Hi, next project: a big six-axis industrial arm that stands on the floor. The customers are line builders who equip car-body plants. They want to swing whole side panels and heavy water-cooled tools between stations. The rating is 210 kg at 2,900 mm from the base axis to the wrist centre. The load's centre can sit 150 mm in front of the flange and 150 mm off its axis. Plan for 400 a year. It's a mid-priced product: cost matters, but a stopped line costs the customer more.

It has to drop into lines that already exist. Their floor plates take eight M24 bolts on a 920 mm circle, in pairs 7.5° either side of each diagonal, with a 25 mm locating hole on the diagonal. Tools fit ISO 9409-1-160-6-M10. The control cabinet gives each arm 7 kVA at three-phase 400 V, through one motor cable and one data cable. The tool also needs water out and back, air, 24 V and a bus, all fed in at the base. Keep the arm under 1,500 kg, and the foot under 1 m across in one direction so it fits our transport frames. Protection is IP65.

For motion, the base must cover a full turn, the wrist must bend 110° each way, and the forearm and flange must each roll 300° each way. I need 75°/s at the base, 65°/s at shoulder and elbow, and 90°/s at every wrist axis, repeating within 0.1 mm. If the control fails at full speed, the three big axes must still stop without wrecking the arm. And a fitter must be able to change any motor on the line without taking the arm down.

The designer's answer:

**What 210 kg does to each joint**

The load weighs 2,060 N. At full stretch, with the wrist bent so that both offsets count, its centre lies 1,250 + 1,301 + 409 = 2,960 mm from the shoulder, so it asks 6,100 N m there. I estimate another 5,200 N m for the arm's own weight, about 11,300 N m in all. At the elbow the lever is 1,710 mm: 3,520 N m from the load and an estimated 1,300 from the arm, so about 4,800. In the wrist the lever is at most √(380² + 150²) = 409 mm, or 840 N m. The flange axis sees 2,060 × 0.15 = 310 N m.

The shoulder and the elbow therefore decide the layout.

**Holding up the shoulder**

A 27 N m motor through a ratio of 290, at 85%, gives about 6,650 N m continuously. That is under 60% of what the shoulder needs. A motor and reducer of twice the size would add mass and draw current just to stand still. A counterweight worth 7,800 N m on a 0.6 m lever would weigh 1,325 kg, nearly the whole mass allowance.

I use springs. Three nested coils sit in a cylinder that swings on trunnions behind the shoulder and pull on the link arm's heel. With the link level they give about 47 kN on a 165 mm lever, or 7,800 N m. The motor keeps about 3,500 N m. With the link upright the force drops to about 18 kN.

The arm reaching back over the column sets the ratio. With the link leaning 40° back the springs give only about 2,600 N m, and the motor must hold an estimated 6,300. A ratio of 260 would hold only 5,950.

The price is stress. The outer coil carries 21.9 kN, and 8 × 21,900 × 250 / (π × 28³) = 635 MPa. The springs must be ground, peened and preset, and they are wear parts, whose fatigue life is still to be calculated. The column's outer cheek also gives under the pull, by an estimated 0.7 mm, so the trunnions run on spherical plain bearings.

**Keeping weight off the elbow**

The elbow reducer is rated at 5,000 N m, so 4,800 leaves little. Motors in the wrist would be the simplest drive. But three of them weigh 39 kg, and moving them about 1.5 m forward adds 575 N m, which overloads the reducer. They stand behind the elbow instead, where they help to balance the forearm.

Three nested shafts carry their power forward: tubes of 66, 50.4 and 34.6 mm outside diameter. The inner one turns at up to 2,975 rpm. I estimate its first whirling speed at 4,100 rpm, so it is straightened, ground and balanced. In the wrist, bevel pairs and two toothed belts take two of the drives across to the bend axis.

The wrist motors give 11 N m each. After losses that makes 1,580 N m at the forearm roll (ratio 180), 1,400 at the bend (170) and 860 at the flange (105). All three exceed their loads.

**Speed and accuracy from the same reducers**

Every axis ends in a bought cycloidal reducer with its own main bearings. Play in the shafts, belts and bevels lies ahead of it and is divided by its ratio. Shims and thrust washers set the bevels to 0.1 mm of backlash.

The shoulder at 68°/s needs 11.33 × 290 = 3,290 rpm from a 3,300 rpm motor. The base has a 30:110 gear pair ahead of a reducer of 55, about 202 in all, so 86°/s takes 2,890 rpm. Its bearing is rated for 24,500 N m of tilt, against an estimated 13,500 standing still. A fall onto the shoulder's front stop with the motor off puts in 105 kN × 263 mm + 7,800 = 35,400 N m, so the bearing's momentary limit must be checked.

**A base that turns past a full circle**

I give the base 185° each way. A fixed stop cannot allow that, so a dog on the column pushes a loose ring round, and the ring's tab meets one of two buffers on the base. The ring trails 22° each way.

The buffers on the base, shoulder and elbow crush at a steady force and are replaced after a crash. The base's must take an estimated 5.3 kJ of motion. If the failed control keeps the motor pushing, its 12,000 N m at a 300 mm radius add 40 kN × 80 mm = 3.2 kJ, which makes 8.5. Buffers of 70 kN would take only 5.6, so these have steel tubes and take 115 kN × 80 mm = 9.2 kJ. The dog pushes the tab further in, at 237 mm, and bears 115 × 300 / 237 = 146 kN. Its five M16 screws grip with about 5 × 104 kN × 0.15 = 78 kN, which leaves 68 to two hardened 16 mm dowels. The sixteen M16 screws that hold the reducer to the base grip with 250 kN, against the dog's 146 and the motor's 96 at their 125 mm radius. Together that is 242, too close on an assumed friction, so this joint needs dowels or a proven grip. At the shoulder, 17,300 N m at 263 mm add 66 kN × 40 mm = 2.6 kJ to an estimated 2.0, and the weight at the rear stop, an estimated 6,000 N m more than the springs carry, adds 0.9. That makes 5.5, against 4.2. The elbow motor's peak of 70 N m is limited only electronically. Without that limit, 70 × 236 × 0.85 = 14,000 N m at 206 mm push with 68 kN, more than the buffer's 60, so it never stops the arm. The shoulder's buffers push with 105 kN, and about that comes back through the reducer as a side load. The thirty M12 screws that hold the reducer to the column grip with about 30 × 56 kN × 0.15 = 252 kN of friction. The motor's peak of 17,300 N m adds 122 kN at their 142 mm radius, which makes 227 kN at the worst screw, so the joint should not slip. But it leaves only 130 kN for a stronger buffer, or 5.2 kJ over 40 mm, which is not enough for motion, motor and weight. At the elbow, eighteen such screws grip with 151 kN, and the motor's 14,000 N m alone ask 147 at their 95 mm radius, so the buffer's push falls on two dowels.

**Cables and hoses past the base axis**

A hole through the middle would be the neat route. Two 50 mm conduits side by side need more than 100 mm, and the input shaft and centre gear already sit there. So the conduits lie in a ring-shaped trough and roll over at a radius of 150 mm as the column turns. No lead has a joint between base and motor.

The leads of the four forearm motors go on through the link arm. The five tool lines run outside, mostly in a 70 mm conduit, where they are easy to reach.

**Castings, and what 400 a year allows**

Base and column are ductile iron: no motor has to lift them, and stiffness counts. The links that are lifted are aluminium A356. All are cored sand castings, since 400 a year does not pay for large dies and the links must be hollow for cables and shafts. Sand casting asks for draft, core openings and 3 mm of stock on machined faces.

Stress is low in the forearm. At the rear of the forearm extension, about 3,000 N m on a 232 mm tube with 10 mm walls gives 8 MPa. Stiffness and castability set the walls. The link arm's heel, under 47 kN, and the stops have yet to be worked out.

Pins and most shafts are turned, and those that carry needle bearings are case-hardened and ground. Most covers and the brackets are laser-cut sheet. Motors, reducers, bearings, bevel gears, belts and buffers are bought.

**Building it, and changing a motor**

The column takes its reducer from below and is lowered onto the base. The link arm follows with the shoulder reducer on it, then the counterbalance, closed on a press. The forearm is built on a bench, with the wrist shafts and belts as one cassette. The wrist then goes on as a unit.

The base motor lifts out through the open top of the column, once the leads that arch over it are pushed aside. The shoulder and elbow motors draw out to the left with their input shafts. The wrist motors draw out to the rear, the middle one with its 1.1 m shaft and the outer two with their pulleys. The outer two shift to tension their belts, which are gauged through plugged ports. The brakes are inside the motors, so arm and tool must be secured, against the springs too, before any motor but the base's comes out. The shoulder and elbow each need a bolt-on lock for this, and the tool a stand, whose loads have to be worked out. A new forearm belt needs the whole cassette drawn.

**Check against the brief**

- **Reach:** met, 350 + 1,250 + 1,301 = 2,901 mm.
- **Load:** not shown yet. At full reach the elbow needs about 4,800 of 5,000 N m. When the arm reaches back over the column, the shoulder motor must hold an estimated 6,300 of 27 × 290 × 0.85 = 6,650 N m. These margins of 4 and 6% rest on estimates, so the arm's weight and the springs' force must be checked before release.
- **Travel:** met by the joints, with 370° at the base, 122° each way at the bend, and 350° each way at forearm and flange. With the tool hose fitted, both rolls are to be tested, since the hose winds round the wrist.
- **Speed:** met, with 86°/s at the base, 68 at the shoulder, 76 at the elbow, and at least 100 in the wrist. Full speed with full load is a short-time duty.
- **Repeatability:** to be tested.
- **Mass:** specified at 1,290 kg of the 1,500 allowed, but not shown until the parts' masses are added up.
- **Foot:** met, about 886 mm across its flats.
- **Floor plate, tool flange, cabinet cables and tool lines:** met, with 28 mm holes for M24 at 7.5° on 920 mm, 25 mm locating holes, six M10 on 160 mm, one motor and one data socket, and five couplings. The adapter plate on the flange comes off for a tool that bolts straight to it.
- **Supply:** not shown. The six motors add up to 22 kW, so 7 kVA can cover only an average. The power of real cycles has to be calculated, capped by the control where it exceeds the supply, and then tested.
- **IP65:** to be tested. The column is open, so protection rests on the motors, plugs, boxes and seals. The wrist's oil chambers have no vent, and their inner seals must bear an estimated 0.5 bar, which is all they are rated for. That pressure must be confirmed, or vents added.
- **Stopping after a control failure:** not shown yet at the base, where 8.5 of 9.2 kJ rests on an estimate. The energy of motion, the reducer's screw joint and its bearing's momentary limit must be settled there, then tested. Missed at shoulder and elbow if the motor keeps pushing, and the elbow buffers' margin is small even without that. Both axes need buffers sized for motion, motor and weight together, and then a test. These load the parts behind them more, so the reducers' screw joints there must be strengthened too. The model below has neither these buffers and joints nor the locks and the stand yet, and its release waits for them. Forearm roll and flange have no hard stop, so their hoses depend on the controller. The air coupling on the base therefore holds a valve that shuts when a hose tears. The water couplings have none: they need one too, unless the buyer confirms that the line shuts its water off.
- **Motor change on the line:** met for the base's motor. Missed for the others until the locks and the stand exist, though each comes out in place once the arm is secured.
- **Cost:** not costed. Castings and bought parts have to be priced at 400 a year.

design.py (build123d, millimetres) builds the pieces and their assembly, and ends with product, the parts list, where each made piece names the folder of its shop programs. Its other words: bodies: what moves as one, the first standing still; joins: how the copies of a body hold; joints: a tree, each at 0 in the pose drawn; lifts_off: kept on by its weight, or free to be pulled out; stops: copies that meet at the end of a range; loops: pins that close a linkage; couples: gears, screws, belts and cables; followers: pushed along until they touch; springs: their two ends; cables: drawn only; order: each copy with the way it comes from, and how far; show: about six seconds of the product at work; stands: false if it is held, hung or bolted down; mounted: what a wall, door or bench holds; pushed: stays until it is moved on; carries: the load of its use; yearly: how many are made in a year; spec: the ratings, loads, sizes and flows of such a product; drives: what moves each axis; tools: tool points with their payload. Part 1 of 7:

FILE: design.py
"""Every link is drawn in a frame of its own: X forward, Y to the robot's left, Z up."""
import functools
import math
from bisect import bisect
from itertools import accumulate

from build123d import *


# ---------------------------------------------------------------- axes
A2, A3, A5 = -143, 154, -101
SHOULDER_X, SHOULDER_Z, LINK_LENGTH = 350, 750, 1250
FOREARM, FOREARM_Z, HAND_LENGTH = 1300, -55, 230
STOCK = 3  # machining stock on the castings; the patterns' fillets where bosses meet walls are not drawn
PLAY, MILLED_PLAY = 0.06, 0.16  # a spigot's clearance, taken off the spigot
TIGHT, STEEL_SEAT, ALLOY_SEAT = 0.04, 0.01, 0.03  # interference: of a hub, of a bearing in iron or steel, and in aluminium, which grows when warm
FINE = 1.5  # the pitch of plugs, glands and couplings
# Each axis is zeroed by a gauge pin on one link, which drops into a notch on the next: A2 at -90, A3 at 90, the others at 0
GAUGE_REACH, LONG_REACH, GAUGE_PIN, GAUGE_LIFT, NOTCH_DEPTH = 38, 70, 3, 0.5, 1.5  # a reach runs from the cartridge's seat to the notched face
# The end stops' buffers are struck square on their steel caps, 1 to 2 degrees past each range. They crush at a steady force, and are renewed after a crash
BUFFER, BASE_BUFFER, BUFFER_STUD = (63, 63), (63, 120), (12, 20)  # diameter, length

# ---------------------------------------------------------------- bought drives inside)
# Cycloidal reducers. Along the axis, from the output face at 0: the flange lies between "front" and "seat", the spigot runs on to "length".
BASE_REDUCER = dict(flange=444, body=350, spigot=350, output=310, pilot=100, front=74, seat=136, length=160, circle=400, count=24, screw=16, out_circle=250, out_count=16, out_screw=16, bore=28, cranks=3, seams=(104, 120), dowels=[])
SHOULDER_REDUCER = dict(BASE_REDUCER, out_circle=284, out_count=30, out_screw=12)
ELBOW_REDUCER = dict(flange=324, body=270, spigot=270, output=236, pilot=80, front=40, seat=65, length=125, circle=298, count=20, screw=12, out_circle=190, out_count=18, out_screw=12, bore=28, cranks=3, seams=(), dowels=[(0, -95), (0, 95)])
ROLL_REDUCER = dict(flange=234, body=204, spigot=170, output=192, pilot=140, front=38, seat=95, length=110, circle=219, count=20, screw=8, out_circle=174, out_count=20, out_screw=8, bore=54, cranks=0, seams=(68,), dowels=[(0, -87), (0, 87)])
BEND_REDUCER = dict(flange=236, body=192, spigot=176, output=170, pilot=0, front=26, seat=47, length=72, circle=214, count=24, screw=8, out_circle=140, out_count=16, out_screw=8, bore=20, cranks=0, seams=(), dowels=[(0, -48), (0, 48)])
TWIST_REDUCER = dict(flange=208, body=168, spigot=156, output=150, pilot=60, front=22, seat=42, length=64, circle=188, count=16, screw=8, out_circle=118, out_count=12, out_screw=8, bore=0, cranks=0, seams=(), dowels=[(0, 59)])
RATIO = {"A1": 55, "A2": 290, "A3": 236, "A4": 180, "A5": 170, "A6": 105}  # of the reducers alone
PILOT_HEIGHT = 6
# The reducers of A3 and A4 are sealed in themselves, and each has a filler and a drain in its rim
INPUT_SEAL, ELBOW_OIL_ANGLES = (44, 62, 7), (72, 252)
ROLL_FRONT_SEAL, ROLL_REAR_SEAL, ROLL_OIL_ANGLES = (70, 85, 7), (80, 100, 7), (90, 270)
# Servo motors with brake and resolver; flanges IEC FF215 and FF165
MAIN_MOTOR = dict(square=190, length=245, flange=16, spigot=180, circle=215, screw=12, hole=14.5, shaft=32, shaft_length=60, key=(10, 8, 50), front_bearing=9)
WRIST_MOTOR = dict(square=150, length=205, flange=14, spigot=130, circle=165, screw=10, hole=12, shaft=20, shaft_length=58, key=(6, 6, 50), front_bearing=2)
MOTOR_SEAL, MOTOR_FACE_RING = (37, 52, 7), (110, 3)  # the main motors are oil-tight: a shaft seal, and an O-ring in the spigot's face
SPIGOT_DEPTH, SLEEVE_HOLE = 4, 50

# ---------------------------------------------------------------- base
FOOT_R, FOOT_FLATS, FOOT_UNDERSIDE = 500, 885, 6
ANCHOR_CIRCLE, ANCHOR_SPREAD, ANCHOR_HOLE, ANCHOR_SEAT, LOCATING_HOLE = 920, 7.5, 28, 34, 25
JACK_HOLE_ANGLE, EARTH_POINT_R = 5.5, 470
BOSS_TOP, BOSS_UNDERSIDE, BOSS_R = 140, 104, 204
FLOOR_TOP, FLOOR_UNDERSIDE = [(206, 104), (308, 32, 25), (405, 29, 10)], [(300, 9, 40), (184, 90, 30)]  # radius, height and blend: a cone from the boss, and a trough for the loop
WEEP_HOLE, WEEP_R, WEEP_ANGLES = 16, 386, (30, 110, 165, 250, 330)  # they drain the trough
DRAIN_Z, DRAIN_ANGLE, DRAIN_HOSE, DRAIN_VALVE = 119, 157.5, 12, (64, -37)  # A1's oil is led to a valve low on the post's outside
# A1 turns more than once round, so its stop trails: a dog on the column takes a ring along, whose tab ends at one of two buffers.
# At full reach, load and speed, with the motor still pushing, the arm runs on 14 degrees
STOP_SHEET, STOP_LEDGE, STOP_SPIGOT, STOP_RING_R, STOP_TAB, STOP_TRAIL = 25, 132, 354, 208, (336, 60), 22
A1_BUFFER_R, STOP_BLOCK, STOP_BLOCK_TOP = 300, (60, 70), 182
DOG_ANGLE, DOG_HALF_ANGLE, DOG_R, DOG_HEIGHT, DOG_DOWEL, DOG_DOWEL_ANGLE = -52.5, 15, (216, 258), 78, (16, 40), 22.5
# All leads and hoses pass A1 in two conduits side by side, which roll over between the base's trough and the column's deck at a radius of 150, three of their diameters
LOOP_D, LOOP_PITCH, LOOP_LOW, LOOP_TOP = 50, 53, (350, 57), (266, 345)  # radius and height of the pair's two legs
LOOP_TURN, LOOP_LOW_CLAMP, LOOP_TOP_CLAMP = 307, (348, 216, 33), (268, 177, 365)  # the angle at which it turns over; each clamp's radius, angle and seat
TWIN_RISE, TWIN_FOOT, TWIN_SCREWS = 31, (30, 76, 5), [(0, -28), (0, 28)]
# A shelf keeps the upper leg off the stop; its ends are bent down, and its screws lie outside the track
SHELF_R, SHELF_ANGLES, SHELF_Z, SHELF_SHEET, SHELF_LIP = (227, 368), (71, 206), 284, 4, (26, 25)  # the lip's length and angle
PILLAR_D, PILLARS = 24, [(352, 74), (358, 127.5), (352, 181)]  # radius, angle
JACKET_R, JACKET_Z, JACKET_HEIGHT, JACKET_TAPER, JACKET_SHEET, JACKET_ARC = 425, 98, 218, 0.2, 1.5, 296
JACKET_SCREW_Z, JACKET_SCREW_ANGLES = 108, (-140, -70, 0, 70, 140)
POST_X, POST_TILT, POST_TOP = -442, 6, 300
BOX_Y, BOX_Z, BOX_WIDTH, BOX_HEIGHT, BOX_DEPTH, BOX_WALL, LID_SHEET = 102, 135, 180, 170, 140, 5, 4
GASKET, GASKET_FITTED = 2, 1.6
BOX_SCREWS = [(u, v) for u in (-52, 52) for v in (-62, 62)]
LID_SCREWS = [(u, v) for u in (-79, 79) for v in (-74, 74)]
BOX_FLOOR, GLAND_THREAD, GLAND_ROOM, BOX_INLET_V, BOX_EARTH = 8, 63, 84, -34, (64, -36)
BOX_BOSS, SEALING_WASHER = 6, (8.4, 16, 1.5)  # standoffs and earth screw end blind in bosses so high, and the four screws bear on sealing washers
MEDIA_INLET_Z, MEDIA_INLETS = 258, [(160, 24), (120, 24), (80, 24), (-80, 25), (-120, 25)]  # y and thread of each tool line's coupling
BOARD_SIZE, BOARD_V, BOARD_THICK, STANDOFF = (136, 76), 20, 1.6, 10
CABINET_PLUG, RESOLVER_PLUGS = (-48, 30), [(21.5 * (k - 2.5), -24) for k in range(6)]  # on the board
BOARD_HOLES = [(u, v) for u in (-62, 62) for v in (-32, 32)]
MOTOR_SOCKET_CUTOUT, MOTOR_SOCKET_SCREWS = (108, 36), [(u, v) for u in (-65, 65) for v in (-16, 16)]  # heavy-duty connector, size 24 B
DATA_SOCKET_HOLE, DATA_SOCKET_SCREWS = 22, [(-17, 0), (17, 0)]

# ---------------------------------------------------------------- rotating column
DISC_R, DISC_Z, DECK_Z, COLUMN_WALL = 452, 318, 385, 14
HUB_Z = BOSS_TOP + BASE_REDUCER["seat"]
GEAR_MODULE, PINION_TEETH, CENTRE_TEETH, GEAR_Z, GEAR_WIDTH = 2.5, 30, 110, 310, 24
BACKLASH, SPLINE = 0.05, dict(module=1.5, teeth=20, width=32, backlash=0.01)
A1_MOTOR_ANGLE, PINION_ROOM = 118, 88
A1_BEARING, A1_BEARING_Z = (25, 52, 15), 342  # 6205
A1_MOTOR_R = GEAR_MODULE * (PINION_TEETH + CENTRE_TEETH) / 2
TOWER_IN, TOWER_OUT, TOWER_YAW, A2_FACE_Y, A2_MOTOR_Y = 42, 268, 4.5, 38, 52
SHOULDER_WALL, A2_MOTOR_SEAT, A2_SCREW_SEAT_Y = 20, 262, 68
BARREL_WALL = 28  # round A2, where the reducer and the stop block bear on the wall
TOWER_ROWS = [(TOWER_IN, 254, 0), (120, 249, 0), (195, 238, 0), (236, 226, 1), (257, 212, 5), (TOWER_OUT, 194, 14)]  # y, barrel radius, inset of the other edges
TOWER_EDGE = [(60, 905, 790), (-40, 850, 728), (-143, 790, 690), (-270, 724, 671), (-375, 692, 664)]  # top edge: x, z of the inner wall, z of the outer
TOWER_REAR, TOWER_REAR_TILT = (-432, 400), 12
POCKET_R, TOWER_BLEND = 166, 24
TRAY_Z, TRAY_DRAIN = 342, (-300, -250)  # under the counterbalance
WING_TOP, WING_CORE_HOLE, WING_CORE_HOLES = 434, 50, [TRAY_DRAIN, (-240, -70)]  # the tray's roof, and the holes for its core's prints
TRUNNION_X, TRUNNION_Z, BALANCER_Y, TRUNNION_HALF, PIN_D, PIN_HEAD = -352, 602, -215, 165.5, 40, 72
# The band lies between the shoulders of its two pins, well clear of the column's cast faces
CAST_HALF, SHOULDER_HALF, PIN_JOURNAL = 172, 167.7, 22
CHEEK_OUT, INNER_PIN_Y, PIN_ACCESS, PIN_GROOVE_Y = -415, 66, 76, -10
EYE_PIN, INNER_PIN, PIN_HEAD_HEIGHT, PIN_SCREWS = 175, 132, 10, [(-29, 0), (29, 0)]
OUTER_PIN = BALANCER_Y - SHOULDER_HALF - CHEEK_OUT + PIN_JOURNAL
GUARD_R, GUARD_SHEET, GUARD_Y, GUARD_ANGLES = 254, 3, (-30, 40), (14, 120)
POST_D, GUARD_SCREW_Y = 36, 5
A2_STOP = dict(r=263, y=-124, angle=205, half=23, chords=(234, 298), end=-158)  # the buffers' middles, the angles of their faces, and the block between them
HARNESS_HOLE, HARNESS_HOLE_D, FITTING_FLANGE, FITTING_SCREWS = (-236, 134), 88, (116, 6), (103, 4, 1 / 6)
TOWER_DRAINS = [(-380, 200), (350, 80)]
CONDUIT_HOLE, OUTLET_AT = (272, 436), (-355, 440)  # x, z: where the two conduits leave the tower
DECK_CLAMP, COLUMN_EARTH, EARTH_BOSS = (94, 155), (48, 84), 16
DRESS_D, HARNESS_D = 70, 50  # the two conduits
EDGE_CLAMPS, EDGE_CLAMP_Z, EDGE_CLAMP_SCREWS = [(-4.5, 468), (90, 455)], 350, [(-100, 0), (-68, 0)]  # angle about A1, radius
LOW_CLAMP = (250, -192, 402)
FORK_BOSSES = [(x, 436) for x in (-353, -202)]
SIDE_BOSSES = [(x, z, d) for x in (85, -60) for z, d in ((630, 12), (470, 20))]  # x, z, thread; the M20 take the left fork pocket, or a sling's eyebolt
SIDE_RIB, SIDE_HOLES = (34, 380), [(25, 640), (-292, 535), (-292, 510)]  # a rib under each pair of bosses: width, foot; M6 for accessories: x, z
SIDE_PANEL, PANEL_HEIGHT = (-320, 518, 92, 220), 3  # the raised strip at the tower's left rear: x, z, width, length
CHEEK_RIB, CHEEK_RIB_HEIGHT = [(-410, 404), (-410, 468), (-162, 468, 60), (-66, 404, 300), (36, 352, 300), (110, 340), (110, 329), (20, 329, 300), (-84, 372, 300), (-180, 404, 120)], 4  # it carries the fork pocket's bosses down to the disc
SLING_PAD = (216, 216, 962)  # for an M24 eyebolt
COVER_SHEET, COVER_HALF, COVER_V, COVER_TAB = 3, 108, (-8, 212), (112, 124)
COVER_SCREWS = [(u, v) for u in (-96, 96) for v in (10, 105, 200)]
OUTLET_Y, OUTLET_HOLE, OUTLET_SCREWS = 311, 62, [(-38, -38), (-38, 38)]

# ---------------------------------------------------------------- link arm
# z, rear x, front x, inner y, outer y at the crown, bulge of the outer face
LINK_ROWS = [(-66, -226, 196, -126, -332, 22), (0, -226, 217, -116, -376, 38), (70, -192, 206, -106, -403, 50), (150, -150, 196, -104, -418, 50), (240, -116, 186, -124, -428, 44),
             (340, -100, 173, -174, -433, 40), (480, -96, 155, -208, -436, 38), (650, -97, 138, -218, -431, 36), (820, -101, 124, -217, -413, 33), (960, -107, 115, -208, -385, 28),
             (1060, -114, 115, -201, -353, 24), (1150, -127, 125, -196, -311, 17), (1250, -142, 142, -194, -266, 8)]
LINK_WALL = 15
LINK_OIL_PLUGS = [(-20, -120), (110, -70)]
CORE_HOLE, CORE_HOLE_Y, CORE_HOLE_Z = 36, -211, 880
LINK_FACE_Y = A2_FACE_Y - SHOULDER_REDUCER["seat"]
LINK_DISC_R, LINK_DISC_Y = 222, -154
HEAD_R, HEAD_FACE_Y, HEAD_OUT_Y, RECESS_R, RECESS_Y, ELBOW_RECESS = 146, -190, -262, 122, -222, 13
EYE_X, EYE_Z, EYE_R, EYE_WIDTH, HEEL_R, HEEL_OUT_Y = -177, -12, 52, 64, 46, -334
SCOOP_TOP, PLATE_X, PLATE_Y, PLATE_HOLE, PLATE_SHEET = 30, 70, -285, 66, 8
CLAMP_PLATE_SIZE, COLLAR_HOLE = (96, 122, 0, -12), 58  # width, length and the middle
PLATE_SCREWS = [(u, v) for u in (-14, 14) for v in (-58,)]
STOP_LUG_R, STOP_LUG_Y, STOP_LUG_FLANKS, GAUGE_LUG_ANGLE = 274, (-102, -150), (-41, 125), -127  # the flanks meet A2's buffers
LINK_CLAMPS = [(40, -430, 190), (0, -396, 1040)]  # x, y of the pad, z
LINK_BOSSES, LINK_BOSS_Y = [(x, z) for x in (90, -54) for z in (515, 660)], -440
ELBOW_LUG_R, ELBOW_LUG_HALF, ELBOW_LUG_Y, A3_GAUGE_Y = (176, 232), 12, -127, -140

# ---------------------------------------------------------------- arm
# x, y0, y1, z0, z1, fullness
ARM_ROWS = [(-173, -112, 108, -304, 198, 7), (-90, -118, 107, -290, 188, 6), (40, -121, 106, -240, 168, 5), (170, -120, 110, -197, 132, 3.8), (300, -117, 114, -179, 92, 2.8), (420, -116, 116, -173, 67, 2.2), (548, -117, 117, -172, 62, 2)]
ARM_WALL = 12
ARM_REAR_X, ARM_FRONT_X, EXTENSION_LENGTH, TUBE_R, TUBE_FLANGE_R, TUBE_FLANGE = -170, 558, 200, 116, 135, 20
FLANGE_RELIEF = (115, 6)  # the flange's back is faced for the screws' heads, down to this radius, in a groove so wide
TUBE_COLLAR = (117.5, 36)  # round the wrist's screws: radius, length
ARM_SEAT_Y = HEAD_FACE_Y + ELBOW_REDUCER["seat"]
A3_MOTOR_Y = 112
ARM_SPIGOT, SPIGOT_LENGTH, ARM_CIRCLE, ARM_SCREWS = 190, 8, 250, 24
MOTOR_PLATE, MOTOR_PITCH = 20, 160
BELT_SHIFT, PULLEY_PASSAGE = 1, 104  # the outer motors shift to tension their belts
MOTOR_PLATE_SIZE, PLATE_DOWELS = (212, 490), [(-90, 45), (90, -45)]
PLATE_BOLTS = [(u, v) for u in (-89, 89) for v in (-212, -80, 80, 212)]
# The motor plate, a bridge on two posts and the three shafts are one cassette, which is belted on the bench
BRIDGE_X, BRIDGE_SIZE, BRIDGE_POSTS, BRIDGE_POST_D, POST_SPIGOT, POST_SEAT = (-107, -89), (120, 210), [(0, -80), (0, 80)], 44, (18, 4), 4.5
RETAINER_SHEET, RETAINERS = 3, {"A4": dict(square=114, bore=94, screws=(60, 100)), "A6": dict(square=92, bore=74, screws=(74, 74))}
A3_STOP = dict(r=206, y=-158, angle=18, half=30, chords=(178, 240), end=-190)
TOP_PADS, PAD_SCREWS = [(-110, 212), (200, 160)], [(0, -32), (0, 32)]  # x, z of the pads that carry the dress pack
RIGHT_PAD, LEFT_PAD, SIDE_PAD_SCREWS = (320, -126, 5), (250, 126, -130), [(-44, 0), (44, 0)]
# nested drive shafts and their belts
A4_TUBE, A6_TUBE, A5_TUBE = (66, 55), (50.4, 39.6), (34.6, 19)  # outside and bore
TUBE_STOCK = 0.4  # the two inner tubes are straightened, ground all along by so much, and balanced
A4_SEAT, A6_SEAT, A5_SHAFT_D = 65, 50, 20
BELT_PITCH, BELT_WIDTH, PULLEY_TEETH, PULLEY_FACE, PULLEY_FLANGE, PULLEY_HUBS = 8, 20, 36, 22, (98, 2), {"A4": 50, "A6": 24}
PULLEY_D, GROOVE_WIDTH, GROOVE_DEPTH = 90.3, 5.2, 3.6  # HTD 8M
A6_BELT_X, A4_BELT_X = -160, -134
FLANGE_RING = (83, 98, 1)  # each belt runs between its motor pulley's rear flange and this ring on the front of the driven pulley, so that the motor draws out of it
BELT_PORTS, BELT_PORT_Y = [(-124, 60), (-144, -170)], 104  # x, z: a plugged hole over each belt's span, to see, gauge and guide it
A4_BEARING, A6_BEARING = (80, 100, 10), (60, 78, 10)  # 61816, 61812
A4_TUBE_X, A6_TUBE_X, A5_SHAFT_X = (-134, 787), (-184, 980), (-176, 938)
A4_PULLEY_LENGTH, A4_SHOULDER, A6_SHOULDER, DOG_LENGTH = 57, FLANGE_RING[0] + 2 * TIGHT, 66, 28
FLARE = (10, 4)  # of each slot's mouth: its length, and how much it widens a side
# The wrist's two input shafts slide into splined sleeves, which are pressed into the inner tubes. Along each shaft: a neck for the hob from "neck", teeth from "start" to "end"
A5_SPLINE = dict(module=1, teeth=18, neck=152, start=163, end=191, sleeve=28, length=30, mouth=3)
A6_SPLINE = dict(module=1, teeth=38, neck=113, start=122, end=146, sleeve=45, length=28, mouth=2.5)
SPLINE_PLAY, SLEEVE_TIGHT = 0.02, 0.06  # off each tooth and on each gap; a sleeve's interference
MAIN_SLEEVE = dict(bore=32, outside=46, length=80, screw=6, screw_length=6, start=16)  # start: from the motor's face
SUN_SHAFT, SUN_SEAT, INPUT_LENGTH, SHAFT_GAP = 28, 56, {"A2": 110, "A3": 155}, 2
A1_SHAFT_Z, A1_COLLAR, PINION_HUB, CENTRE_HUB = 258, (40, 6), (52, 62), (60, 30)

# ---------------------------------------------------------------- wrist, from the wrist centre
WRIST_FACE_X = ARM_FRONT_X + EXTENSION_LENGTH - FOREARM
FORK_FACE_X, FORK_FLANGE, FORK_FLANGE_R = -398, 23, 98
FORK_ROWS = [(-380, -76, 76, -76, 76, 2), (-335, -77, 77, -77, 77, 2), (-290, -100, 96, -79, 79, 2.5), (-240, -124, 124, -81, 81, 3.5), (-160, -130, 148, -84, 84, 5), (-80, -130, 156, -86, 86, 7), (0, -130, 157, -88, 88, 8)]
GAP_RIGHT, GAP_LEFT, CROTCH_R, CHEEK_R, CHEEK_Y = -72, 122, 130, 95, 158
CASE_Y, COVER_Y, CASE_R, CASE_RIM, COVER_WALL = -148, -182, (80, 89), 16, 6
A5_COVER_D, A5_COVER_SCREWS = 188, (170, 4)
CHEEK_BORE, CHEEK_GAP, A5_FLANGE_RIM, A5_FLANGE_SCREWS, CHEEK_DOWELS = 162, 2, 14, (176, 24), (176, 4, 0)
# The A4 gauge's holder lies on a flat of the reducer's case, low on the left; A4 is mastered where the notch on the fork's left comes under it
A4_GAUGE_X, A4_GAUGE_ANGLE, A4_NOTCH_R, CASE_FLAT = -387, 126, 99, 115
GAUGE_HOLDER, HOLDER_EDGE, GAUGE_HOLDER_SCREWS = (-464, 27, A4_GAUGE_X, 15), 6, [(-452, 0), (-476, 0)]  # x and radius of its two round ends
A5_GAUGE_AT, A6_GAUGE_AT = (-113, 152), (133.5, 104)  # x, y
A5_STOP, LUG_X, LUG_Z, STOP_PAD = 123, 112, 106, (30, 40, 2)  # the swing housing's two lugs meet pads in the fork
SWING_SEAT_Y = GAP_LEFT - BEND_REDUCER["seat"]
SWING_PAD, SWING_OIL_PLUGS = (-122, 14), [(-24, 0), (24, 0)]  # x and y of the pad on the swing housing's back, and its filler and drain
TWIST_FACE_X = 192
SWING_SEAT_X = TWIST_FACE_X - TWIST_REDUCER["seat"]
FLANGE_D, FLANGE_PILOT, FLANGE_CIRCLE, FLANGE_PIN, FLANGE_RECESS, FLANGE_HUB = 200, 100, 160, 10, 8, (148, 6)  # ISO 9409-1-160-6-M10
ADAPTER_SIZE, ADAPTER_STUDS, STUD_THREAD = (350, 200, 30), [(u, 0) for u in (-146, -100, 100, 146)], 21
# Three like cartridges carry the bevels. Along each one's axis, from where the pitch cones meet
APEX_X = -200
CARTRIDGE_D, CARTRIDGE_NOSE, CARTRIDGE_SEAT, CARTRIDGE_FLANGE, CARTRIDGE_SCREWS = 90, 57, 104, (122, 8), (106, 6)
# The bevels are set by pieces that are picked in thickness, in steps of 0.05: a shim under each cartridge's flange, one behind A6's wheel, and the pinions' thrust washers
CARTRIDGE_SHIM, WHEEL_SHIM = 0.5, (40.1, 50, 0.5)
SPACER, SHAFT_COLLAR = (40.2, 46, 7), (46, 1.8)  # the spacer between the two cones is ground to suit, for 0.03 of preload; the collar backs them
SEAL_COLLAR, SWING_SEAL, INNER_SEAL = (80, 48), (90, 110, 8), (20, 26, 4)  # the collar on a cartridge's nose, for the swing housing's seal: bore, end
CARTRIDGE_BEARING, CARTRIDGE_BEARINGS, SWING_BEARING, NEEDLE_BEARING = (40, 68, 19), (57, 83), (90, 115, 13), (20, 26, 16)  # 32008 back to back, 61818, HK2016
WHEEL = dict(module=4, teeth=21, face=15, front=35.5, back=50, outside=88.6, bore=40, hub=54, end=57)
PINION = dict(module=2.5, teeth=18, face=9, front=18.8, back=28, outside=48, bore=16, hub=30, end=33.5)
SLEEVE_END, PINION_END, THROUGH_END, WASHER, SHAFT_SEAL = 146, 174, -100, (20.2, 35, 1.9), (40, 68, 7)
CIRCLIP = {20: (19, 1.2, 2.6, 4), 60: (57, 2, 5.8, 7.4), 80: (76.5, 2.5, 7.4, 8.6)}  # DIN 471: groove, thickness, back, lugs
INNER_BELT, OUTER_BELT = 122, 150
CARTRIDGE_GROOVE = (85, 94, 98)  # for an O-ring 85 x 3: its floor, from, to
ROLLERS = [(-116, -24, INNER_BELT - 2), (-84, 24, OUTER_BELT - 2)]  # x and z of each tension roller's screw, and how far out its boss ends
ROLLER_D, ROLLER_TEETH, ROLLER_THROW, ROLLER_SEAT = 54.65, 22, 6.2, 16  # HTD 8M

# ---------------------------------------------------------------- counterbalance, along its rod from the trunnions
CAN_D, CAN_BORE, CAN_REAR, CAN_FRONT, BAND_HALF, BAND_EAR, CAN_SEAT = 292, 284, -190, 360, 36, 16, 6
CAP_R, CAP_THICK, CAP_HUB, BAND_R, TIE_CIRCLE, TIE_D, TIE_END, TIE_THREAD = 154, 16, 18, 158, 338, 16, 20, 32
ROD_D, ROD_THREAD, ROD_ENDS, EYE_SHANK = 40, 24, (50, 36), 95
SPRING_PLATE = dict(outside=282, rim=12, hub=76, length=52, recess=54, web=18)
GUIDE_RING, SEAT_RIM, SPRING_STEP = (280.5, 283.6, 4), 4, 6
PLATE_TO_EYE = 674  # from the rod's rear shoulder to the eye's middle
# Together 18 to 47 kN, which takes up to 7,800 N m off A2, at 640 MPa in the wire; at the stroke's end the coils keep the gaps of EN 13906. The middle one is wound left-handed
SPRINGS = {"Outer spring": dict(wire=28, outer=278, coils=7, free=690), "Middle spring": dict(wire=23, outer=216, coils=9, free=650), "Inner spring": dict(wire=18, outer=164, coils=11, free=600)}
BUSH = (40, 44, 20)  # guides the rod
# The eye runs on two greased, sealed NK40/20 (114 kN static), and each trunnion on a lined spherical plain bearing GE30, which follows the cheek as it gives
EYE_BEARING, EYE_SEAL = (40, 50, 20), (40, 50, 4)
TRUNNION_BEARING, TRUNNION_BALL, BALL_ROOM = (30, 47, 18), (40.7, 22), (40, 21)  # ISO 12240-1 series E: bore, outside and width; the inner ring's sphere and width; the recess behind it
NIPPLE_THREAD = (10, 1, 6)  # size, pitch and length; its tap drill runs on as the grease way

# ---------------------------------------------------------------- dress pack
RAIL_Y, RAIL_SHEET, RAIL_FOOT, RAIL_HOLDERS = 96, 4, (56, 140), [(-50, 266), (370, 225)]  # x, z of the two holders
HOLDER_FOOT, HOLDER_SCREWS = 70, [(0, -22), (0, 22)]
BRACKET_SHEET, BRACKET_X, BRACKET_Z, BRACKET_Y, BRACKET_CLAMP = 5, (310, 425), 66, -190, (366, -170)
BOOM_D, BOOM_WALL, BOOM_X, BOOM_START, BOOM_OUT, BOOM_REACH, BOOM_BEND, BOOM_TILT, BOOM_HOLDER = 30, 2.5, 208, 116, 272, 445, 90, 4, 385
CLAMP_RISE, CLAMP_WIDTH = 17, 30  # a conduit clamp's foot lies so far under its conduit

# ================================================================ drawing aids
PITCH = {3: 0.5, 4: 0.7, 5: 0.8, 6: 1, 8: 1.25, 10: 1.5, 12: 1.75, 16: 2, 20: 2.5, 24: 3}
CLEARANCE = {3: 3.4, 4: 4.5, 5: 5.5, 6: 6.6, 8: 9, 10: 11, 12: 13.5, 16: 17.5, 24: 25}
ON_FLOOR = (Align.CENTER, Align.CENTER, Align.MIN)
MACHINED = []  # the seats and holes of the piece last built, in the order in which they are cut


def face_x(x, y=0, z=0, way=1):
    return Plane((x, y, z), (0, 1, 0), (way, 0, 0))


def face_y(y, x=0, z=0, way=-1):
    """Looking at the robot's right side, u is x and v is z."""
    return Plane((x, y, z), (1, 0, 0), (0, way, 0))


def face_z(z, x=0, y=0, way=1):
    return Plane((x, y, z), (1, 0, 0), (0, 0, way))


def flipped(on):
    return Plane(on.origin, on.x_dir, -on.z_dir)


def polar(r, angle, u=0, v=0):
    return u + r * math.cos(math.radians(angle)), v + r * math.sin(math.radians(angle))


def ring(circle, count, start=0.5):
    return [polar(circle / 2, (k + start) * 360 / count) for k in range(count)]


def rounded(corners, radius=0):
    """A closed outline through (u, v) or (u, v, radius), with its corners rounded."""
    spots, ends = [Vector(*c[:2]) for c in corners], []
    for k, c in enumerate(corners):
        here, r = spots[k], c[2] if len(c) > 2 else radius
        a, b = spots[k - 1] - here, spots[(k + 1) % len(spots)] - here
        half = math.radians(a.get_angle(b)) / 2
        reach = min(r / math.tan(half), 0.48 * a.length, 0.48 * b.length)
        crown = here + (a.normalized() + b.normalized()).normalized() * reach * (1 - math.sin(half)) / math.cos(half) if reach > 0.01 else None
        ends.append((here + a.normalized() * reach, crown, here + b.normalized() * reach) if crown is not None else (here, None, here))
    edges = []
    for k, (first, crown, last) in enumerate(ends):
        edges += [Edge.make_three_point_arc(first, crown, last)] if crown is not None else []
        edges.append(Edge.make_line(last, ends[(k + 1) % len(ends)][0]))
    return Wire(edges)


def turned(profile, on=Plane.XY, radius=0):
    """A solid of revolution about the plane's normal, from corners (radius, height)."""
    outline = rounded([(*c[:2], 0) if c[0] == 0 else c for c in profile], radius)
    return Solid.revolve(Face(Plane(on.origin, on.x_dir, -on.y_dir) * outline), 360, Axis(on.origin, on.z_dir))


def stud(on, d, height, draft=0, edge=0):
    """A round boss from the plane outward, d across at its top."""
    return turned([(0, 0), (d / 2 + height * math.tan(math.radians(draft)), 0), (d / 2, height, edge), (0, height)], on)


def slab(on, corners, height, radius=0):
    return Solid.extrude(Face(on * rounded(corners, radius)), on.z_dir * height)


def oblong(width, height, u=0, v=0):
    return [(u + a * width / 2, v + b * height / 2) for a, b in ((-1, -1), (1, -1), (1, 1), (-1, 1))]


def pad(on, width, length, height, radius, draft=3):
    """A drafted pad with round corners from the plane outward, of these sizes at its top."""
    lean = height * math.tan(math.radians(draft))
    return Solid.make_loft([on * rounded(oblong(width + 2 * lean, length + 2 * lean), radius + lean), on.offset(height) * rounded(oblong(width, length), radius)], True)


def hull(a, ra, b, rb):
    """The outline of a belt case round two circles on the u axis."""
    t = math.degrees(math.acos((ra - rb) / (b - a)))
    p, q = polar(ra, t, a), polar(rb, t, b)
    return Wire([Edge.make_line(p, q), Edge.make_three_point_arc(q, (b + rb, 0), (q[0], -q[1])), Edge.make_line((q[0], -q[1]), (p[0], -p[1])), Edge.make_three_point_arc((p[0], -p[1]), (a - ra, 0), p)])


def even(rows, count):
    """Rows at even steps, on curves that pass through the given ones and never overshoot them."""
    steps = [math.hypot(b[0] - a[0], max(abs(v - u) for u, v in zip(a[1:5], b[1:5]))) for a, b in zip(rows, rows[1:])]
    rates = [[(v - u) / h for u, v in zip(a, b)] for a, b, h in zip(rows, rows[1:], steps)]
    slopes = [rates[0], *([2 * p * q / (p + q) if p * q > 0 else 0 for p, q in zip(a, b)] for a, b in zip(rates, rates[1:])), rates[-1]]
    out = []
    for i in range(count):
        s, k = i * sum(steps) / (count - 1), 0
        while k < len(steps) - 1 and s > steps[k]:
            s, k = s - steps[k], k + 1
        t, h = s / steps[k], steps[k]
        out.append([(1 + 2 * t) * (1 - t) ** 2 * a + t * (1 - t) ** 2 * h * p + t * t * (3 - 2 * t) * b + t * t * (t - 1) * h * q for a, b, p, q in zip(rows[k], rows[k + 1], slopes[k], slopes[k + 1])])
    return out


def section(x, y0, y1, z0, z1, n):
    """A full oval across X (n: 2 an ellipse, 7 nearly square), whose halves lean in from y = 0 by the draft."""
    z, half, edges = (z0 + z1) / 2, (z1 - z0) / 2, []
    for wide in (y1, y0):
        lean = 0.035 * abs(wide) * min(n - 2, 1)
        turns = [k * math.pi / 400 for k in range(401)]
        rise = [abs(math.sin(t)) ** (2 / n) if 0 < k < 400 else 0 for k, t in enumerate(turns)]
        fine = [Vector(x, wide * r, z + (half - lean * r) * math.copysign(abs(math.cos(t)) ** (2 / n), math.cos(t))) for t, r in zip(turns, rise)]
        run = [0, *accumulate((b - a).length for a, b in zip(fine, fine[1:]))]
        spots = [(bisect(run, run[-1] * k / 16) - 1, run[-1] * k / 16) for k in range(1, 16)]
        points = [fine[0], *(fine[i] + (fine[i + 1] - fine[i]) * ((s - run[i]) / (run[i + 1] - run[i])) for i, s in spots), fine[-1]]
        ways = [Vector(0, way * wide, -lean).normalized() * (run[-1] / 16) for way in (1, -1)]
        edges.append(Edge.make_spline(points, ways, parameters=list(range(17)), scale=False))
    return Wire(edges)


def flowing(rows, count=14):
    return Solid.make_loft([section(*row) for row in even(rows, count)])


def seat(name, on, d, height, inner=0, lead=0):
    """A machined face or bore: all within d goes, from the plane up to height. lead: where its mouth has a lead-in."""
    MACHINED.append(dict(kind="seat", name=name, on=on, d=d, height=height, inner=inner, lead=lead))
    wall = [(d / 2, lead - 1), (d / 2 + 1, lead), (d / 2 + 1, height)] if lead else [(d / 2, height)]
    add(turned([(inner / 2, 0), (d / 2, 0), *wall, (inner / 2, height)], on), mode=Mode.SUBTRACT)


def spigot(name, on, d, height, outside):
    """A machined spigot with a lead-in: all between d and outside goes, from the plane up."""
    MACHINED.append(dict(kind="spigot", name=name, on=on, d=d, height=height, outside=outside))
    add(turned([(d / 2, 0), (outside / 2, 0), (outside / 2, height + 1), (d / 2 - 2, height + 1), (d / 2, height - 1)], on), mode=Mode.SUBTRACT)


def flat(name, on, width, length, height, corner=10):
    """A machined oblong face: all over it goes, up to height."""
    MACHINED.append(dict(kind="flat", name=name, on=on, width=width, length=length, height=height, corner=corner))
    add(slab(on, oblong(width, length), height, corner), mode=Mode.SUBTRACT)


def holes(name, on, spots, d, depth, over=0, tap=0, flat_end=False, ream=False, pitch=0):
    """Holes into the plane, drilled from over above it. tap: the depth of a thread of size d."""
    pitch = pitch or PITCH.get(d)
    MACHINED.append(dict(kind="holes", name=name, on=on, spots=spots, d=d, depth=depth, over=over, tap=tap, flat_end=flat_end, ream=ream, pitch=pitch))
    sized = tap or (depth - 1 if ream and not flat_end and d <= 25 else 0)  # tap and reamer stop short of the drill
    r = (d - pitch) / 2 if tap else d / 2 - 0.125 if sized else d / 2
    tool = turned([(0, over + 0.01), (d / 2, over + 0.01), *([(d / 2, -sized), (r, -sized)] if sized else []), (r, -depth), (0, -depth - (0 if flat_end else r * math.tan(math.radians(20 if d <= 25 else 31))))])
    add([on.location * Pos(u, v) * tool for u, v in spots], mode=Mode.SUBTRACT)


def tapped(name, on, spots, d, depth, over=0):
    holes(name, on, spots, d, depth + 2 * PITCH[d], over, tap=depth)


def vee(on, length):
    """A mastering notch along u."""
    return slab(Plane(on.from_local_coords((-length / 2, 0)), on.y_dir, on.x_dir), [(0, -NOTCH_DEPTH), (NOTCH_DEPTH + 1, 1), (-NOTCH_DEPTH - 1, 1)], length)


def notch(on, pad_size):
    """Faces a cast pad, and cuts the notch across it."""
    spotfaced("notch pad", on, [(0, 0)], pad_size + 8, STOCK)
    MACHINED.append(dict(kind="notch", name="mastering notch", on=on, length=pad_size + 8))
    add(vee(on, pad_size + 8), mode=Mode.SUBTRACT)


def gauge_hole(on, depth):
    holes("gauge", on, [(0, 0)], 8, depth, tap=12)


def back_face(name, on, inner, outer, height):
    """A flange's far side, cut from beside it: all between the diameters goes, from the plane down."""
    MACHINED.append(dict(kind="back_face", name=name, on=on, inner=inner, outer=outer, height=height))
    add(turned([(inner / 2, -height), (outer / 2, -height), (outer / 2, 0), (inner / 2, 0)], on), mode=Mode.SUBTRACT)


def radial(r, angle, y, x=0, z=0):
    """Looks outward from an axis along Y; u runs along that axis."""
    out = polar(1, angle)
    return Plane((x + r * out[0], y, z + r * out[1]), (0, 1, 0), (out[0], 0, out[1]))


def buffer_seats(stop, x=0, z=0):
    """Where two buffers stand back to back, each a buffer's length behind the radial plane in which it is struck."""
    seats = []
    for side in (1, -1):
        angle = stop["angle"] + side * stop["half"]
        u, v = polar(side, angle + 90)
        seats.append(Plane(radial(stop["r"], angle, stop["y"], x, z).origin, (0, 1, 0), (u, 0, v)).offset(-BUFFER[1]))
    return seats


def stop_block(stop, y, x=0, z=0):
    """The wedge between those seats, from y out."""
    half = math.radians(stop["half"])
    corners = [(c, side * (c * math.sin(half) - BUFFER[1]) / math.cos(half)) for side in (1, -1) for c in stop["chords"][::-side]]
    return slab(Plane((x, y, z), radial(1, stop["angle"], 0).z_dir, (0, -1, 0)), corners, y - stop["end"], 3)


def oil_ports(name, on, spots, depth):
    """For DIN 906 M16 x 1.5 taper plugs, which seal in their threads."""
    holes(name, on, spots, 16, depth, tap=14, pitch=FINE)


def through_bore(name, on, d, depth):
    """A cast hole, brought to size from the plane down."""
    MACHINED.append(dict(kind="through_bore", name=name, on=on, d=d, depth=depth))
    add(stud(on.offset(-depth), d, depth), mode=Mode.SUBTRACT)


def lead_in(name, on, d):
    MACHINED.append(dict(kind="lead_in", name=name, on=on, d=d))
    add(turned([(0, -1), (d / 2, -1), (d / 2 + 1, 0), (0, 0)], on), mode=Mode.SUBTRACT)


def spotfaced(name, on, spots, d, height):
    holes(name, on, spots, d, 0, height, flat_end=True)


def motor_seat(name, on, motor, bore, through, thread, shift=0):
    seat(name + " spigot", on.offset(-SPIGOT_DEPTH), motor["spigot"] + 2 * shift, SPIGOT_DEPTH + 1, inner=bore - 4, lead=SPIGOT_DEPTH)
    if bore > SLEEVE_HOLE:
        seat(name + " shaft hole", on.offset(-through), bore, through)
    else:
        holes(name + " shaft hole", on, [(0, 0)], bore, through, STOCK + 1, flat_end=True)
    tapped(name + " screws", on, ring(motor["circle"], 4), motor["screw"], thread)


def case_screws(reducer):
    return ring(reducer["circle"], reducer["count"])


def output_screws(reducer):
    if reducer is ELBOW_REDUCER:  # six groups of three
        return [polar(reducer["out_circle"] / 2, 60 * k + 15 * j) for k in range(6) for j in (-1, 0, 1)]
    return ring(reducer["out_circle"], reducer["out_count"])


def revolved(profile, on=Plane.XY):
    """The turned shape of a piece, from corners (radius, height)."""
    MACHINED.append(dict(kind="turned", profile=profile, on=on))
    add(turned(profile, on))


def turned_from(profile):
    """What the lathe leaves of a casting: all that lies within these corners (radius, height)."""
    MACHINED.append(dict(kind="turned", profile=profile, on=Plane.XY))
    add(turned(profile), mode=Mode.INTERSECT)


def bush_profile(bore, outside, length, edge=0.5):
    r, R = bore / 2, outside / 2
    return [(r + edge, 0), (R - edge, 0), (R, edge), (R, length - edge), (R - edge, length), (r + edge, length), (r, length - edge), (r, edge)]


def shaft_profile(*steps, edge=1):
    """A solid shaft from z = 0 through steps (diameter, end), with chamfered ends."""
    profile, z = [(0, 0), (steps[0][0] / 2 - edge, 0)], edge
    for d, end in steps:
        profile += [(d / 2, z), (d / 2, end)]
        z = end
    return [*profile[:-1], (d / 2, z - edge), (d / 2 - edge, z), (0, z)]


KEY = {16: (5, 5, 3), 20: (6, 6, 3.5), 28: (8, 7, 4), 32: (10, 8, 5), 40: (8, 7, 4), 50: (6, 6, 3.5), 65: (6, 6, 3.5)}  # DIN 6885: width, height, depth in the shaft; smaller keys in tubes


def key_floor(d, z):
    """The floor of a keyway on the +X side of a shaft along Z; u runs along the shaft."""
    return Plane((d / 2 - KEY[d][2], 0, z), (0, 0, 1), (1, 0, 0))


def slot_cut(name, on, width, length, height):
    MACHINED.append(dict(kind="keyway", name=name, on=on, width=width, length=length, height=height))
    with BuildSketch(on, mode=Mode.PRIVATE) as slot:
        SlotOverall(length, width)
    extrude(slot.sketch, 12, mode=Mode.SUBTRACT)


def keyway(d, z, length):
    """A P9 keyway milled into a shaft, with its middle at z."""
    slot_cut("keyway", key_floor(d, z), KEY[d][0] - 0.02, length, KEY[d][2])


def socket(name, on, d, depth, mouth):
    """A tube's end, reamed, or ground if it is too wide for a reamer; the countersink, so wide a side, leads a shaft or a sleeve in."""
    MACHINED.append(dict(kind="holes", name=name, on=on, spots=[(0, 0)], d=d, depth=depth, tap=0, ream=d <= 25, ground=d > 25, countersink=d + 2 * mouth))
    add(turned([(0, 0), (d / 2 + mouth, 0), (d / 2, -mouth), (d / 2, -depth), (0, -depth - 0.3 * d)], on), mode=Mode.SUBTRACT)


def end_slot(tube, z, out, width, length):
    """A slot through a tube's wall on +X, in its end at z, which faces out (1 or -1). Its mouth flares, so that it finds its key."""
    floor = tube[1] / 2 - 1
    on, (run, rise), height = Plane((floor, 0, z), (0, 0, out), (1, 0, 0)), FLARE, tube[0] / 2 - floor
    slot_cut("slot", on, width, 2 * length, height)
    MACHINED.append(dict(kind="flare", name="flare", on=on, width=width, height=height))
    add(slab(on, [(-run, -width / 2), (run, -width / 2 - 2 * rise), (run, width / 2 + 2 * rise), (-run, width / 2)], 12), mode=Mode.SUBTRACT)


def clip_groove(d, r, z):
    """The corners of a circlip's groove in a shaft of size d and radius r, from z up."""
    groove, width = CIRCLIP[d][0] / 2, CIRCLIP[d][1] + 0.1
    return [(r, z), (groove, z), (groove, z + width), (r, z + width)]


def hub_keyway(d, z0, z1):
    """A keyway broached through a hub, on its +X side."""
    width, to = KEY[d][0], d / 2 - KEY[d][2] + KEY[d][1] + 0.3
    MACHINED.append(dict(kind="broach", width=width, to=to, z0=z0, z1=z1))
    add(slab(face_z(z0), oblong(to, width, to / 2), z1 - z0), mode=Mode.SUBTRACT)


def set_screw_face(outside, z):
    return Plane((-outside / 2, 0, z), (0, 0, 1), (-1, 0, 0))


def set_screw_hole(bore, outside, z, d):
    tapped("set screw", set_screw_face(outside, z), [(0, 0)], d, (outside - bore) / 2 + 2 * PITCH[d] + 1)


def pierced(on, cutouts, thickness):
    """Holes (u, v, d) and windows (u, v, width, height) through a sheet."""
    for u, v, *size in cutouts:
        under = on.shift_origin(on.from_local_coords((u, v))).offset(-1)
        add(stud(under, size[0], thickness + 2) if len(size) == 1 else slab(under, oblong(*size), thickness + 2, 2), mode=Mode.SUBTRACT)

def blank(corners, thickness, cutouts=(), radius=0):
    """The face of a sheet piece that stays flat, with its corners counterclockwise."""
    MACHINED.append(dict(kind="blank", corners=corners, thickness=thickness, cutouts=cutouts, radius=radius))
    add(slab(Plane.XY, corners, thickness, radius))
    pierced(Plane.XY, cutouts, thickness)


def fold(a, b, thickness, length, cutouts=(), radius=8):
    """A flange folded up square from the blank's edge a to b, at an inside radius of one thickness. On it, u runs from b toward a, and v out from the bend."""
    MACHINED.append(dict(kind="fold", a=a, b=b, length=length, cutouts=cutouts, radius=radius))
    along, width = (Vector(a) - Vector(b)).normalized(), (Vector(a) - Vector(b)).length
    edge = Plane(b, along, (0, 0, 1))
    add(Solid.revolve(Face(edge * Wire.make_polygon([(0, 0, 0), (width, 0, 0), (width, 0, thickness), (0, 0, thickness)])), 90, Axis((*b, 2 * thickness), along)))
    outside = Plane(edge.from_local_coords((0, 2 * thickness, 2 * thickness)), along, -edge.y_dir)
    add(slab(outside, [(0, 0, 0), (width, 0, 0), (width, length), (0, length)], thickness, radius))
    pierced(outside, cutouts, thickness)


def clear(spots, d):
    """Clearance holes for screws of size d, as cutouts."""
    return [(u, v, CLEARANCE[d]) for u, v in spots]


def involute(angle):
    return math.tan(angle) - angle


def flank(module, teeth, r, backlash=BACKLASH):
    """Half the angle that a 20 degree involute tooth takes at radius r."""
    pitch, pressure = module * teeth / 2, math.radians(20)
    base = pitch * math.cos(pressure)
    return math.degrees((math.pi * module - 2 * backlash) / (4 * pitch) + involute(pressure) - involute(math.acos(base / max(r, base))))


def tooth_gaps(module, teeth, width, backlash, depth=1.25):
    """The gaps between spur teeth, from z = 0 up; a tooth stands on +X."""
    pitch = module * teeth / 2
    root, tip = pitch - depth * module, pitch + module + 0.2
    low = max(root, pitch * math.cos(math.radians(20)))
    sides = [[polar(r, side * (180 / teeth - flank(module, teeth, r, backlash))) for r in (root, low, (low + tip) / 2, tip)] for side in (1, -1)]
    edges = [Edge.make_line(sides[0][0], sides[1][0]), Edge.make_line(sides[0][3], sides[1][3]), *[Edge.make_three_point_arc(*s[1:]) for s in sides], *[Edge.make_line(*s[:2]) for s in sides if low > root]]
    gap = Solid.extrude(Face(Wire(edges)), (0, 0, width))
    return [Rot(0, 0, (k + 0.5) * 360 / teeth) * gap for k in range(teeth)]


def spur_teeth(module, teeth, width, backlash=BACKLASH, z=0):
    """Hobs teeth from z up."""
    MACHINED.append(dict(kind="hob", module=module, teeth=teeth, width=width, backlash=backlash, z=z))
    add([Pos(0, 0, z - 1) * gap for gap in tooth_gaps(module, teeth, width + 2, backlash)], mode=Mode.SUBTRACT)


def spline_radii(spline):
    """The shaft's neck, the sleeve's bore, the tips of the shaft's teeth, and the floors of the sleeve's gaps."""
    return [spline["module"] * (spline["teeth"] / 2 + h) for h in (-1.5, -0.5, 0.9, 1.2)]


def spline_teeth(spline):
    spur_teeth(spline["module"], spline["teeth"], spline["end"] - spline["start"], SPLINE_PLAY, spline["start"])


def spline_gaps(spline):
    """Broaches a sleeve for that spline; a gap lies on +X."""
    module, teeth, (neck, bore, tip, floor) = spline["module"], spline["teeth"], spline_radii(spline)
    MACHINED.append(dict(kind="spline", spline=spline))
    sides = [[polar(r, side * flank(module, teeth, r, -SPLINE_PLAY)) for r in (bore, (bore + floor) / 2, floor)] for side in (1, -1)]
    inward = Wire.make_polygon([sides[0][0], (neck, 0), sides[1][0]], close=False)
    gap = Solid.extrude(Face(Wire([*inward.edges(), Edge.make_line(sides[0][2], sides[1][2]), *[Edge.make_three_point_arc(*s) for s in sides]])), (0, 0, spline["length"]))
    add([Rot(0, 0, k * 360 / teeth) * gap for k in range(teeth)], mode=Mode.SUBTRACT)


def belt_grooves(z, d=PULLEY_D, teeth=PULLEY_TEETH, y=0):
    """The grooves of an HTD 8M pulley, from z up."""
    MACHINED.append(dict(kind="grooves", z=z))
    r, bottom = GROOVE_WIDTH / 2, d / 2 - GROOVE_DEPTH
    outline = Wire([Edge.make_three_point_arc((bottom + r, r), (bottom, 0), (bottom + r, -r)), *Wire.make_polygon([(bottom + r, -r), (bottom + 6, -r), (bottom + 6, r), (bottom + r, r)], close=False).edges()])
    groove = Solid.extrude(Face(outline), (0, 0, PULLEY_FACE))
    add([Pos(0, y, z) * Rot(0, 0, (k + 0.5) * 360 / teeth) * groove for k in range(teeth)], mode=Mode.SUBTRACT)


# ================================================================ base
POST_FACE = Plane((POST_X, 0, FOOT_UNDERSIDE), (0, 1, 0), (-math.cos(math.radians(POST_TILT)), 0, math.sin(math.radians(POST_TILT))))  # v points down
BOX_SEATS = [POST_FACE.shift_origin(POST_FACE.from_local_coords((y, -BOX_Z))) for y in (BOX_Y, -BOX_Y)]
ANCHOR_ANGLES = (45, 135, 225, 315)
DRAIN_FACE = Plane((*polar(BOSS_R + 4, DRAIN_ANGLE), DRAIN_Z), (0, 0, 1), polar(1, DRAIN_ANGLE))
DRAIN_VALVE_FACE = POST_FACE.shift_origin(POST_FACE.from_local_coords(DRAIN_VALVE))
A1_BUFFER_SEATS = [Plane((*polar(A1_BUFFER_R, DOG_ANGLE + 180 + side * STOP_TRAIL), STOP_LEDGE + STOP_SHEET / 2), (0, 0, 1), polar(-side, DOG_ANGLE + 270 + side * STOP_TRAIL)).offset(-STOP_TAB[1] / 2 - BASE_BUFFER[1]) for side in (1, -1)]
LOOP_LOW_SEAT, LOOP_TOP_SEAT = [Plane((*polar(r, angle), z), polar(1, angle), (0, 0, side)) for (r, angle, z), side in ((LOOP_LOW_CLAMP, 1), (LOOP_TOP_CLAMP, -1))]
PILLAR_SPOTS = [polar(*at) for at in PILLARS]
A1_GAUGE = face_z(DISC_Z + 30, -403, 120)  # in the column, over the base's post
A1_NOTCH = Plane(A1_GAUGE.offset(-GAUGE_REACH).origin, (*tuple(A1_GAUGE.origin)[:2], 0), (0, 0, 1))


def clamp_screws(conduit):
    return [(-conduit / 2 - 9, 0), (conduit / 2 + 9, 0)]


def jacket_screw_face(angle, out=0):
    """On the jacket's inside at a screw, facing out."""
    normal = Vector(*polar(1, angle), JACKET_TAPER).normalized()
    at = Vector(*polar(JACKET_R - JACKET_TAPER * (JACKET_SCREW_Z - JACKET_Z), angle), JACKET_SCREW_Z)
    return Plane(at + normal * out, polar(1, angle + 90), normal)


def anchor_pocket(angle, z, grow):
    back, side = ANCHOR_CIRCLE / 2 - 27 - grow, ANCHOR_SPREAD + 4.5 + grow / 8
    return face_z(z) * rounded([(*polar(back, angle - side), 26), (*polar(back + 1, angle), 400), (*polar(back, angle + side), 26), (*polar(540, angle + side + 2), 0), (*polar(540, angle - side - 2), 0)])


@functools.cache
def base_casting():
    lip, top, under = JACKET_R - 0.3, BOSS_TOP + STOCK, BOSS_UNDERSIDE - 2
    with BuildPart() as base:
        add(turned([(0, top), (STOP_SPIGOT / 2 + STOCK, top, 2), (STOP_SPIGOT / 2 + STOCK + 0.5, STOP_LEDGE + STOCK, 2), (BOSS_R, STOP_LEDGE + STOCK, 3), *FLOOR_TOP, (408, 122, 3), (lip - 24 * JACKET_TAPER, 122, 3), (lip + JACKET_TAPER, JACKET_Z - 1, 0), (436, JACKET_Z - 1, 5), (447, 68, 14), (498, 41, 8),
                    (FOOT_R, FOOT_UNDERSIDE, 0), (420, FOOT_UNDERSIDE, 0), *FLOOR_UNDERSIDE, (150, under, 12), (0, under)], radius=6))
        with Locations(*[Rot(0, 0, a) for a in ANCHOR_ANGLES]):  # the four feet
            add(Solid.make_loft([face_z(z) * rounded([polar(r0, -13), polar(r0 + 2, 0), polar(r0, 13), polar(r1, 13), polar(r1 + 2, 6), polar(r1 + 2, -6), polar(r1, -13)], 12) for z, r0, r1 in ((-STOCK, 426, 492), (25, 423, 494))], True))
        add(Solid.make_loft([face_z(z) * rounded([(-r, -y), (-r + 3, 0), (-r, y), (-600, y), (-600, -y)]) for z, r, y in ((FOOT_UNDERSIDE - 1, 425, 228), (130, 415, 232))], True), mode=Mode.SUBTRACT)
        for side in (1, -1):  # flats, so that the foot goes on a pallet
            add(slab(face_x(-400), [(side * (FOOT_FLATS / 2 + 1), -10), (side * (FOOT_FLATS / 2 - 4), 130), (side * 520, 130), (side * 520, -10)], 800), mode=Mode.SUBTRACT)
        add([Solid.make_loft([anchor_pocket(a, ANCHOR_SEAT + 2, 0), anchor_pocket(a, JACKET_Z + 1, 3)], True) for a in ANCHOR_ANGLES], mode=Mode.SUBTRACT)
        add(Rot(0, 0, JACK_HOLE_ANGLE) * pad(face_z(JACKET_Z + 1, 485, way=-1), 100, 58, JACKET_Z - ANCHOR_SEAT - 3, 26), mode=Mode.SUBTRACT)
        for on in A1_BUFFER_SEATS:  # a block behind each buffer, which widens toward the floor and runs into the rim
            foot, (width, length) = Plane((*tuple(on.origin)[:2], 0), -on.z_dir, (0, 0, 1)), STOP_BLOCK
            add(Solid.make_loft([foot.offset(z) * rounded(oblong(run, width, run / 2), 5) for z, run in ((26, length + 36), (STOP_BLOCK_TOP, length))], True))
        add([stud(face_z(z, x, y), PILLAR_D, SHELF_Z - z, 1) for (x, y), z in zip(PILLAR_SPOTS, (STOP_BLOCK_TOP - 4, 26, STOP_BLOCK_TOP - 4))])
        add(pad(LOOP_LOW_SEAT.offset(-6), *TWIN_FOOT[:2], 6, 6, 15))
        add(stud(DRAIN_FACE.offset(-12), 24, 12, 5))
        post = []  # the post for the junction boxes: a channel, open toward the axis
        for z, half, wing, wall in ((FOOT_UNDERSIDE, 231, -368, 30), (POST_TOP, 200, -326, 16)):
            rear = POST_X + (z - FOOT_UNDERSIDE) * math.tan(math.radians(POST_TILT))
            inner = -392 if z < POST_TOP else rear + wall
            post.append(face_z(z) * rounded([(rear, -half), (wing, -half), (wing, -half + 16 + (POST_TOP - z) * 0.125), (inner, -half + 16 + (POST_TOP - z) * 0.125), (inner, half - 16 - (POST_TOP - z) * 0.125), (wing, half - 16 - (POST_TOP - z) * 0.125), (wing, half), (rear, half)], 6))
        add(Solid.make_loft(post, True))
        add(stud(A1_NOTCH.offset(-12), 12, 14, 5))
        add([stud(on.shift_origin(on.from_local_coords((0, BOX_INLET_V))).offset(-44), GLAND_ROOM, 46) for on in BOX_SEATS], mode=Mode.SUBTRACT)
    return base.part
